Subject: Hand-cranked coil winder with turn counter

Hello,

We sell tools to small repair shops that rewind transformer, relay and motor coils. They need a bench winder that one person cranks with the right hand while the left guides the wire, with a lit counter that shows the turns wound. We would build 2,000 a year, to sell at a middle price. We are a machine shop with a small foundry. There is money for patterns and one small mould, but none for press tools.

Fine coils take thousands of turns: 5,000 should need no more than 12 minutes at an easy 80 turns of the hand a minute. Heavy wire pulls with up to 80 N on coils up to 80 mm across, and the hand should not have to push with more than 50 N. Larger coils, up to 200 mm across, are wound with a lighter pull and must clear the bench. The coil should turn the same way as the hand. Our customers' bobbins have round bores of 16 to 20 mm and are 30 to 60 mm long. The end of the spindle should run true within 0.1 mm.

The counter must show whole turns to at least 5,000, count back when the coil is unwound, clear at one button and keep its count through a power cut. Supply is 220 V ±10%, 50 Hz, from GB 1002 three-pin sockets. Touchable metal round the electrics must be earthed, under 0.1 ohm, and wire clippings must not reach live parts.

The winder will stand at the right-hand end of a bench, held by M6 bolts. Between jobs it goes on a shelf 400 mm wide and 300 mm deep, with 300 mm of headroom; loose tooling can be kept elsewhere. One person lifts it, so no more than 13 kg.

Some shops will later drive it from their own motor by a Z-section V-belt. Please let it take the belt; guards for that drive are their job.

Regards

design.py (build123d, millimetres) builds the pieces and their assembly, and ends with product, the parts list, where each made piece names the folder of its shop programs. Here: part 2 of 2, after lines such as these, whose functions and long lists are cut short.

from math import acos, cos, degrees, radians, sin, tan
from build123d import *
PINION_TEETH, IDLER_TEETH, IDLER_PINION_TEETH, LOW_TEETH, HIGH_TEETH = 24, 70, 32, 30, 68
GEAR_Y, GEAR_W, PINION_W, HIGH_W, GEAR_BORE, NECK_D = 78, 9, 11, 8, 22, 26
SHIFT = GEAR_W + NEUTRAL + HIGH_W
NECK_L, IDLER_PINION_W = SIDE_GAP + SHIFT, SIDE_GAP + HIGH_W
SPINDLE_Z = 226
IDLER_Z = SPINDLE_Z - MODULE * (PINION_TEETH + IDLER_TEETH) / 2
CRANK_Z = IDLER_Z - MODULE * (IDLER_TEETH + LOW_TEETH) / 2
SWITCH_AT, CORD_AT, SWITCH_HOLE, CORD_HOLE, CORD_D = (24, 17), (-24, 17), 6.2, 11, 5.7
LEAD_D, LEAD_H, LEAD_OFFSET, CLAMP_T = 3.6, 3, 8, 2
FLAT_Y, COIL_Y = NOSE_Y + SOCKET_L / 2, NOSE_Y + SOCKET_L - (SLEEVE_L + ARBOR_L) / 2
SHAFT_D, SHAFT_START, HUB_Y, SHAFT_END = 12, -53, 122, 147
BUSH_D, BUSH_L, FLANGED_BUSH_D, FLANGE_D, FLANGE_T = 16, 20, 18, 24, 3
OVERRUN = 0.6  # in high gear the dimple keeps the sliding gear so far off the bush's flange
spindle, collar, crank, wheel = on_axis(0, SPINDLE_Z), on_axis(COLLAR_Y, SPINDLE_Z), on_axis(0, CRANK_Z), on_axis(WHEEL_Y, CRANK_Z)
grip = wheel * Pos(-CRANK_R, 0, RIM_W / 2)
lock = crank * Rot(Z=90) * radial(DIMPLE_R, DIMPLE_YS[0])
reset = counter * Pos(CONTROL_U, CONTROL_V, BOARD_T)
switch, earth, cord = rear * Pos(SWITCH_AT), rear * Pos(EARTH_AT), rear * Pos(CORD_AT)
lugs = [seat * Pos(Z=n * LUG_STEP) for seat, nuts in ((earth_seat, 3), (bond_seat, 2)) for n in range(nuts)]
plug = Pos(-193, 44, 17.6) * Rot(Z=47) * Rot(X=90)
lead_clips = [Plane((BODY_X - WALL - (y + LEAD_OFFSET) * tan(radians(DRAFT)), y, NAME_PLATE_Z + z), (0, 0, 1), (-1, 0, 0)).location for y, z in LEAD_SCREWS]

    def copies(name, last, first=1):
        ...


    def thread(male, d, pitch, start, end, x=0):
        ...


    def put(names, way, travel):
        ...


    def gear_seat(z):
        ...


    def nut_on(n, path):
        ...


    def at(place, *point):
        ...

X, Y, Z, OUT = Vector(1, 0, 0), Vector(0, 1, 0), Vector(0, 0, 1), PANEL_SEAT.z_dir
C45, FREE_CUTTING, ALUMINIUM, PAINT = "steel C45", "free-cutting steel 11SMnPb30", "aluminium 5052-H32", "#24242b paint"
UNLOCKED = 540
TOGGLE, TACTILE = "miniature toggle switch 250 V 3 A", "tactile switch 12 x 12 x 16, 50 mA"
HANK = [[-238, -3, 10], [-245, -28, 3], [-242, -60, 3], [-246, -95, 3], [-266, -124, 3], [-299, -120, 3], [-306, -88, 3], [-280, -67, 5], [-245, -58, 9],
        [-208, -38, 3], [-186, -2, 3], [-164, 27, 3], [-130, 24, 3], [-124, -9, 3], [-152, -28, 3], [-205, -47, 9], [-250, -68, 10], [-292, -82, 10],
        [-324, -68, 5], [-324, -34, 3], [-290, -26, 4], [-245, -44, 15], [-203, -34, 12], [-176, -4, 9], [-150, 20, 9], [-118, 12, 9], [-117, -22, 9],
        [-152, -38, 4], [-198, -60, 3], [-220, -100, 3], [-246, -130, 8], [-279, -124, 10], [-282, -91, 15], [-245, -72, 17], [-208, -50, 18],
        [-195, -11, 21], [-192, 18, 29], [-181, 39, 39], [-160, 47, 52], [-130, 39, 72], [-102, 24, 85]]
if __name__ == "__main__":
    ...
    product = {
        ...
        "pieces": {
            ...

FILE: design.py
            "Earth screw": {"bought": "ISO7045 M4x16"},
            "Guard screw": {"bought": "ISO7045 M4x8"},
            "Earth nut": {"bought": "ISO4032 M4"},
            "Earth washer": {"bought": "toothed lock washer DIN 6797 A 4.3", "material": "spring steel", "finish": "zinc steel"},
            "Switch nut": {"bought": "ISO4035 M6x0.75"},
            "Arbor screw": {"bought": "ISO4026 M6x6", "finish": "blackened steel"},
            "Arbor nut": {"bought": "ISO4032 M10", "finish": "blackened steel"},
            "Pillar": {"bought": "tapped weld stud ISO 13918 IT M3 5 x 12", "material": ALUMINIUM, "finish": "aluminium", "threads": [thread(False, 3, 0.5, 0, 7)]},
            "LED display": {"bought": "four-digit 0.56 inch red LED display, common cathode, 0.1 W", "finish": "#701818 plastic", "grams": 8},
            "Lamp": {"bought": "red 5 mm LED lamp, 2 V 20 mA", "finish": "#401418 plastic", "grams": 0.3},
            "Lamp bezel": {"bought": "snap-in bezel, 5 mm", "material": "ABS", "finish": "chrome"},
            "Reset switch": {"bought": TACTILE, "finish": "black plastic", "grams": 1},
            "Reset button": {"bought": TACTILE, "finish": "black plastic", "grams": 0.5},
            "Reset boot": {"bought": "silicone rubber boot for a 7 mm button, 14 mm flange", "finish": "black plastic", "grams": 0.3},
            "Power switch": {"bought": TOGGLE, "finish": "chrome", "grams": 4, "threads": [thread(True, 6, 0.75, 0, 9)]},
            "Switch lever": {"bought": TOGGLE, "finish": "chrome", "grams": 1},
            "Cord grip": {"bought": "snap-in strain relief bush for 5.7 mm cord", "material": "PA6", "finish": "black plastic"},
            "Cable clip": {"bought": "nylon P-clip for 3.6 mm cable", "material": "PA6", "finish": "white plastic"},
            "Plug": {"bought": "moulded mains plug GB 1002, 250 V 10 A, earthed", "finish": "black plastic", "grams": 30},
        },
        "bodies": {
            "frame": ["Housing-1"],
            "crank": ["Crank shaft-1", "Handwheel-1", "Hub screw-1", "Grip pin-1", *copies("Key", 2), *copies("Clip", 3), "Set collar-1", "Set collar screw-1"],
            "grip": ["Grip-1"],
            "sliding gear": ["Low gear-1", "High gear-1"],
            "gear lock": ["Gear screw-1"],
            "idler": ["Idler gear-1", "Idler pinion-1", "Bush-2"],
            "spindle": ["Spindle-1", "Spindle pinion-1", "Cross pin-1", "Magnet collar-1", "Magnet-1", "Magnet collar screw-1", *copies("Bearing inner ring", 2)],
            "reset button": ["Reset button-1"],
            "switch lever": ["Switch lever-1"],
        },
        "joins": [
            *[[name, "Housing-1", "press"] for name in ("Bush-1", "Flanged bush-1")],
            *[[name, "Spindle-1", "press"] for name in (*copies("Bearing inner ring", 2), "Cross pin-1")],
            *[[name, "Crank shaft-1", "press"] for name in copies("Key", 2)],
            *[[name, "Crank shaft-1", "snap"] for name in copies("Clip", 3)],
            *[[name, "Panel-1", "weld"] for name in copies("Pillar", 4)],
            *[[name, "Rear plate-1", "weld"] for name in copies("Pillar", 8, 5)],
            *[[name, "Counter board-1", "solder"] for name in ("LED display-1", "Reset switch-1", "Lamp-1")],
            ["Name plate-1", "Housing-1", "glue"],
            ["Clip-4", "Idler stud-1", "snap"],
            ["Cross pin-1", "Spindle pinion-1", "press"],
            ["Bush-2", "Idler pinion-1", "press"],
            ["Idler pinion-1", "Idler gear-1", "press"],
            ["Low gear-1", "High gear-1", "press"],
            ["Magnet-1", "Magnet collar-1", "glue"],
            ["Window-1", "Panel-1", "glue"],
            ["Lamp bezel-1", "Panel-1", "snap"],
            ["Reset boot-1", "Panel-1", "glue"],
            ["Cord grip-1", "Rear plate-1", "snap"],
            ["Idler stud-1", "Housing-1", "glue"],  # 25 Nm, by its flats
            ["Grip pin-1", "Handwheel-1", "glue"],
            ["Hub screw-1", "Handwheel-1", "glue"],
            ["Magnet collar screw-1", "Magnet collar-1", "glue"],
            ["Set collar screw-1", "Set collar-1", "glue"],
        ],
        "joints": [
            {"name": "crank", "type": "hinge", "on": "frame", "moves": "crank", "at": crank.position, "axis": Y, "holds_by": "hand"},
            {"name": "grip", "type": "hinge", "on": "crank", "moves": "grip", "at": grip.position, "axis": Y},
            {"name": "shift", "type": "slide", "on": "crank", "moves": "sliding gear", "at": [0, GEAR_Y, CRANK_Z], "axis": -Y, "range": [0, SHIFT + OVERRUN],
             "after": {"lock": UNLOCKED}, "holds_by": ["Gear screw-1", "Crank shaft-1"]},
            {"name": "lock", "type": "screw", "on": "sliding gear", "moves": "gear lock", "at": lock.position, "axis": X, "pitch": 1, "range": [0, 8 * 360], "comes_out": True},
            {"name": "idler", "type": "hinge", "on": "frame", "moves": "idler", "at": [0, GEAR_Y, IDLER_Z], "axis": Y},
            {"name": "spindle", "type": "hinge", "on": "frame", "moves": "spindle", "at": spindle.position, "axis": Y},
            {"name": "reset", "type": "slide", "on": "frame", "moves": "reset button", "at": reset.position, "axis": -OUT, "range": [0, 0.4]},
            {"name": "power", "type": "hinge", "on": "frame", "moves": "switch lever", "at": at(switch, 0, 0, 7), "axis": Y, "range": [0, 24],
             "holds_by": ["Power switch-1", "Switch lever-1"]},
        ],
        "stops": [
            {"joint": "shift", "at": 0, "between": ["Low gear-1", "Clip-2"]},
            {"joint": "shift", "at": SHIFT + OVERRUN, "between": ["Low gear-1", "Flanged bush-1"]},
        ],
        # Low gear only: shifted at standstill, the high gear drives the idler pinion at -68 / 32 in its place
        "couples": [
            {"follows": "idler", "drive": "crank", "ratio": -LOW_TEETH / IDLER_TEETH, "between": ["Idler gear-1", "Low gear-1"]},
            {"follows": "spindle", "drive": "idler", "ratio": -IDLER_TEETH / PINION_TEETH, "between": ["Spindle pinion-1", "Idler gear-1"]},
        ],
        "order": [
            {"put": ["Housing-1"]},
            # Both bushes are pressed home from outside on a sizing mandrel; the near seat guides it for the far one
            put("Bush-1", Y, 140), put(["Flanged bush-1", "Idler stud-1"], Y, 40),
            put("Earth screw-2", -X, 20), *nut_on(4, [15 * X, -140 * Z]), *nut_on(5, [15 * X, -140 * Z]),
            *[{"put": copies(name, 2), "path": [-15 * X, -140 * Z]} for name in ("Cable clip", "Cable clip screw")],
            {"group": "spindle", "steps": [
                {"put": ["Spindle-1"]}, put("Magnet collar-1", Y, 130), put("Magnet-1", Z, 10), put("Magnet collar screw-1", -Z, 15),
                put(["Bearing inner ring-1", "Bearing outer ring-1"], -Y, 75), put(["Bearing inner ring-2", "Bearing outer ring-2"], Y, 80)]},
            put("@spindle", -Y, 210),
            put("Bearing cap-1", -Y, 65), put(copies("Cap screw", 3), -Y, 15),
            put("Wave washer-1", Y, 70), put("Bearing cap-2", Y, 70), put(copies("Cap screw", 6, 4), Y, 15),
            put("Spindle pinion-1", Y, 60), put("Cross pin-1", X, 30),
            {"group": "idler", "steps": [{"put": ["Idler pinion-1"]}, put("Idler gear-1", -Y, 15), put("Bush-2", Y, 25)]},
            put("@idler", Y, 60), put("Clip-4", -X, 40),
            {"group": "sliding gear", "steps": [{"put": ["Low gear-1"]}, put("High gear-1", Y, 15)]},
            {"group": "crank", "steps": [
                {"put": ["Crank shaft-1"]}, put(copies("Key", 2), Z, 10), put("@sliding gear", -Y, 180), put(copies("Clip", 3, 2), -Z, 50), put("Gear screw-1", X, 35)]},
            # The set collar is held through the open bottom while the shaft goes in
            put("Set collar-1", -Z, 160), put("@crank", Y, 190), put(["Clip-1", "Set collar screw-1"], -Z, 160),
            {"put": ["Front guard-1"], "path": [1 * Y, 60 * X]}, {"put": ["Rear guard-1"], "path": [1 * Y, -60 * X]}, put(copies("Guard screw", 4), Y, 15),
            put("Handwheel-1", Y, 30), put("Hub screw-1", Z, 15),
            {"group": "grip", "steps": [{"put": ["Grip pin-1"]}, put("Grip-1", -Y, 75)]},
            put("@grip", Y, 20),
            {"group": "supply", "steps": [
                {"put": ["Rear plate-1"]}, put(copies("Pillar", 8, 5), X, 10),
                {"put": ["Power switch-1", "Switch lever-1"], "path": [9.2 * X, 17 * X + 3.6 * Z]}, {"put": ["Switch nut-1"], "path": [-7.7 * X, -17 * X - 3.6 * Z]},
                put(["Cord grip-1", "Earth screw-1"], -X, 15),
                *nut_on(1, [20 * X]), put("Supply board-1", X, 20), put(copies("Board screw", 8, 5), X, 30), put("Plug-1", -X, 20), *nut_on(2, [20 * X]),
                *nut_on(3, [20 * X])]},  # on the housing's earth lead, which reaches out of the open port
            put("@supply", -X, 60), put(copies("Plate screw", 8, 5), -X, 10),
            {"group": "board", "steps": [{"put": ["Counter board-1"]}, put(["LED display-1", "Lamp-1"], OUT, 10), put(["Reset switch-1", "Reset button-1"], OUT, 10)]},
            {"group": "counter", "steps": [
                {"put": ["Panel-1"]}, put(copies("Pillar", 4), -OUT, 10), put("Window-1", -OUT, 20), put(["Lamp bezel-1", "Reset boot-1"], OUT, 10),
                put("@board", -OUT, 25), put(copies("Board screw", 4), -OUT, 20)]},
            put("@counter", OUT, 50), put(copies("Plate screw", 4), OUT, 10),
            put("Bottom cover-1", -Z, 10), put(copies("Plate screw", 12, 9), -Z, 15), put("Name plate-1", X, 10),
            {"group": "arbor", "steps": [
                {"put": ["Arbor-1"]}, put(copies("Arbor screw", 2), Z, 10), *[put(name, -X, 120) for name in (*copies("Arbor cone", 2), "Arbor nut-1")]]},
            put("@arbor", X, 210),
        ],
        "harnesses": [
            {"name": "Mains", "after": "Plug-1",
             "ends": {"plug": {"on": "Plug-1", "by": "mould", "at": at(plug, -38, 0, -10), "out": -plug.x_axis.direction},
                      "cores": {"by": "strip", "at": at(cord, 0, 0, -20), "along": X},
                      "switch in": {"on": "Power switch-1", "by": "solder", "at": at(switch, 0, 2.35, -14), "out": X},
                      "switch out": {"on": "Power switch-1", "by": "solder", "at": at(switch, 0, -2.35, -14), "out": X},
                      "earth": {"on": "Earth screw-1", "by": "ring M4", "at": at(lugs[0], 0, 0, 3.7), "out": Y, "row": X},
                      "inlet": {"board": "Supply board-1", "ref": "J1", "fitted_in_place": True}},
             "holds": {"grip": {"by": "Cord grip-1", "at": cord.position, "along": X}},
             "runs": [{"via": ["plug", 1500, *HANK, "grip"], "dressed": True}, ["grip", 20, "cores"],
                      {"via": ["cores", 85, [-34, 0, 90], "switch in"], "cover": "sleeve"}, {"via": ["cores", 80, [-22, 5, 76], "inlet"], "cover": "sleeve"},
                      ["cores", 90, [-36, 32, 96], [-58, 36, 102], "earth"], {"via": ["switch out", 55, [-28, -28, 80], "inlet"], "cover": "sleeve"}],
             "cables": [{"kind": "3x0.75 mains cable", "d": CORD_D, "from": "plug", "to": "cores",
                         "cores": [["LINE", "L", "1", "brown", 0.1], ["N", "N", "2", "blue", 0.1], ["PE", "E", "3", "green-yellow", 0]]}],
             "wires": [["LINE", "cores.1", "switch in.1", "0.75 mm2 brown", 0.1], ["L", "switch out.1", "inlet.1", "0.75 mm2 brown", 0.1],
                       ["N", "cores.2", "inlet.2", "0.75 mm2 blue", 0.1], ["PE", "cores.3", "earth.1", "0.75 mm2 green-yellow"]]},
            {"name": "Housing earth", "after": "Earth nut-4",
             "ends": {"plate": {"on": "Earth screw-1", "by": "ring M4", "at": at(lugs[1], 0, 0, 3.7), "out": (Z - Y).normalized(), "row": X},
                      "housing": {"on": "Earth screw-2", "by": "ring M4", "at": at(lugs[3], 0, 0, 3.7), "out": -Y, "row": X}},
             "runs": [["plate", 115, [-52, -36, 108], [-48, -50, 124], [-58, -34, 130], "housing"]],
             "wires": [["PE", "plate.1", "housing.1", "0.75 mm2 green-yellow"]]},
            # It hangs in a loop under the crank shaft, so that the rear plate can be drawn out and unplugged
            {"name": "Counter lead", "after": "Cable clip-2",
             "ends": {"supply": {"board": "Supply board-1", "ref": "J2"}, "counter": {"board": "Counter board-1", "ref": "J1"}},
             "holds": {f"clip {n}": {"by": f"Cable clip-{n}", "at": at(place, 0, LEAD_OFFSET, LEAD_H), "along": place.x_axis.direction} for n, place in enumerate(lead_clips, 1)},
             "runs": [["supply", 175, [-15, 24, 36], [25, 10, 20], [55, 20, 32], "clip 1", 59, "clip 2", 105, [52, 30, 160], [30, 12, 168], "counter"]],
             "cables": [{"kind": "2x0.25 cable", "d": LEAD_D, "from": "supply", "to": "counter",
                         "cores": [["+5V", "1", "1", "red", 0.1], ["GND", "2", "2", "black", 0.1]]}]},
        ],
        "show": [
            *[{"move": move, "seconds": 0.4} for move in ({"lock": UNLOCKED}, {"shift": SHIFT}, {"shift": 0}, {"lock": 0})],
            {"move": {"power": 24}, "seconds": 0.4}, {"light": True, "seconds": 0.3},
            {"move": {"reset": 0.4}, "seconds": 0.2}, {"move": {"reset": 0}, "seconds": 0.2},
            {"move": {"crank": -1080}, "seconds": 4, "steady": True},
        ],
        "spec": {
            "size": [None, 330, 260], "grams": 11700, "volts": 220, "watts": 2, "rpm": 900,
            "mates": [["Arbor-1", "M10"], ["Crank shaft-1", "keyed shaft 12"], ["Handwheel-1", "keyed hub 12"],
                      ["Housing-1", "housing seat 6202"], ["Spindle-1", "shaft seat 6202"]],
            "work": [{"drive": "crank", "by": "hand", "out": "spindle", "travel": 360 * LOW_TEETH / PINION_TEETH, "newtons": 3500}],
            "loads": [{"joint": "crank", "newton_metres": 5}, {"on": "Spindle-1", "newtons": 100, "way": X, "at": [0, COIL_Y, SPINDLE_Z]}],
        },
        "tolerances": {
            "Idler gear": {"features": [gear_seat(GEAR_W / 2)]},
            "High gear": {"features": [gear_seat(HIGH_W / 2)]},
            "Idler pinion": {"features": [gear_seat(IDLER_PINION_W + GEAR_W / 2), {"at": [-BUSH_D / 2, 0, GEAR_W], "size": "H7"}]},
            "Low gear": {"features": [gear_seat(GEAR_W + NECK_L + HIGH_W / 2), {"at": [-SHAFT_D / 2, 0, GEAR_W], "size": "H7"}]},
        },
        "beside": ["Arbor-1", *copies("Arbor screw", 2), *copies("Arbor cone", 2), "Arbor nut-1"],
        "edge": [0, 1, HUB_Y],
    }
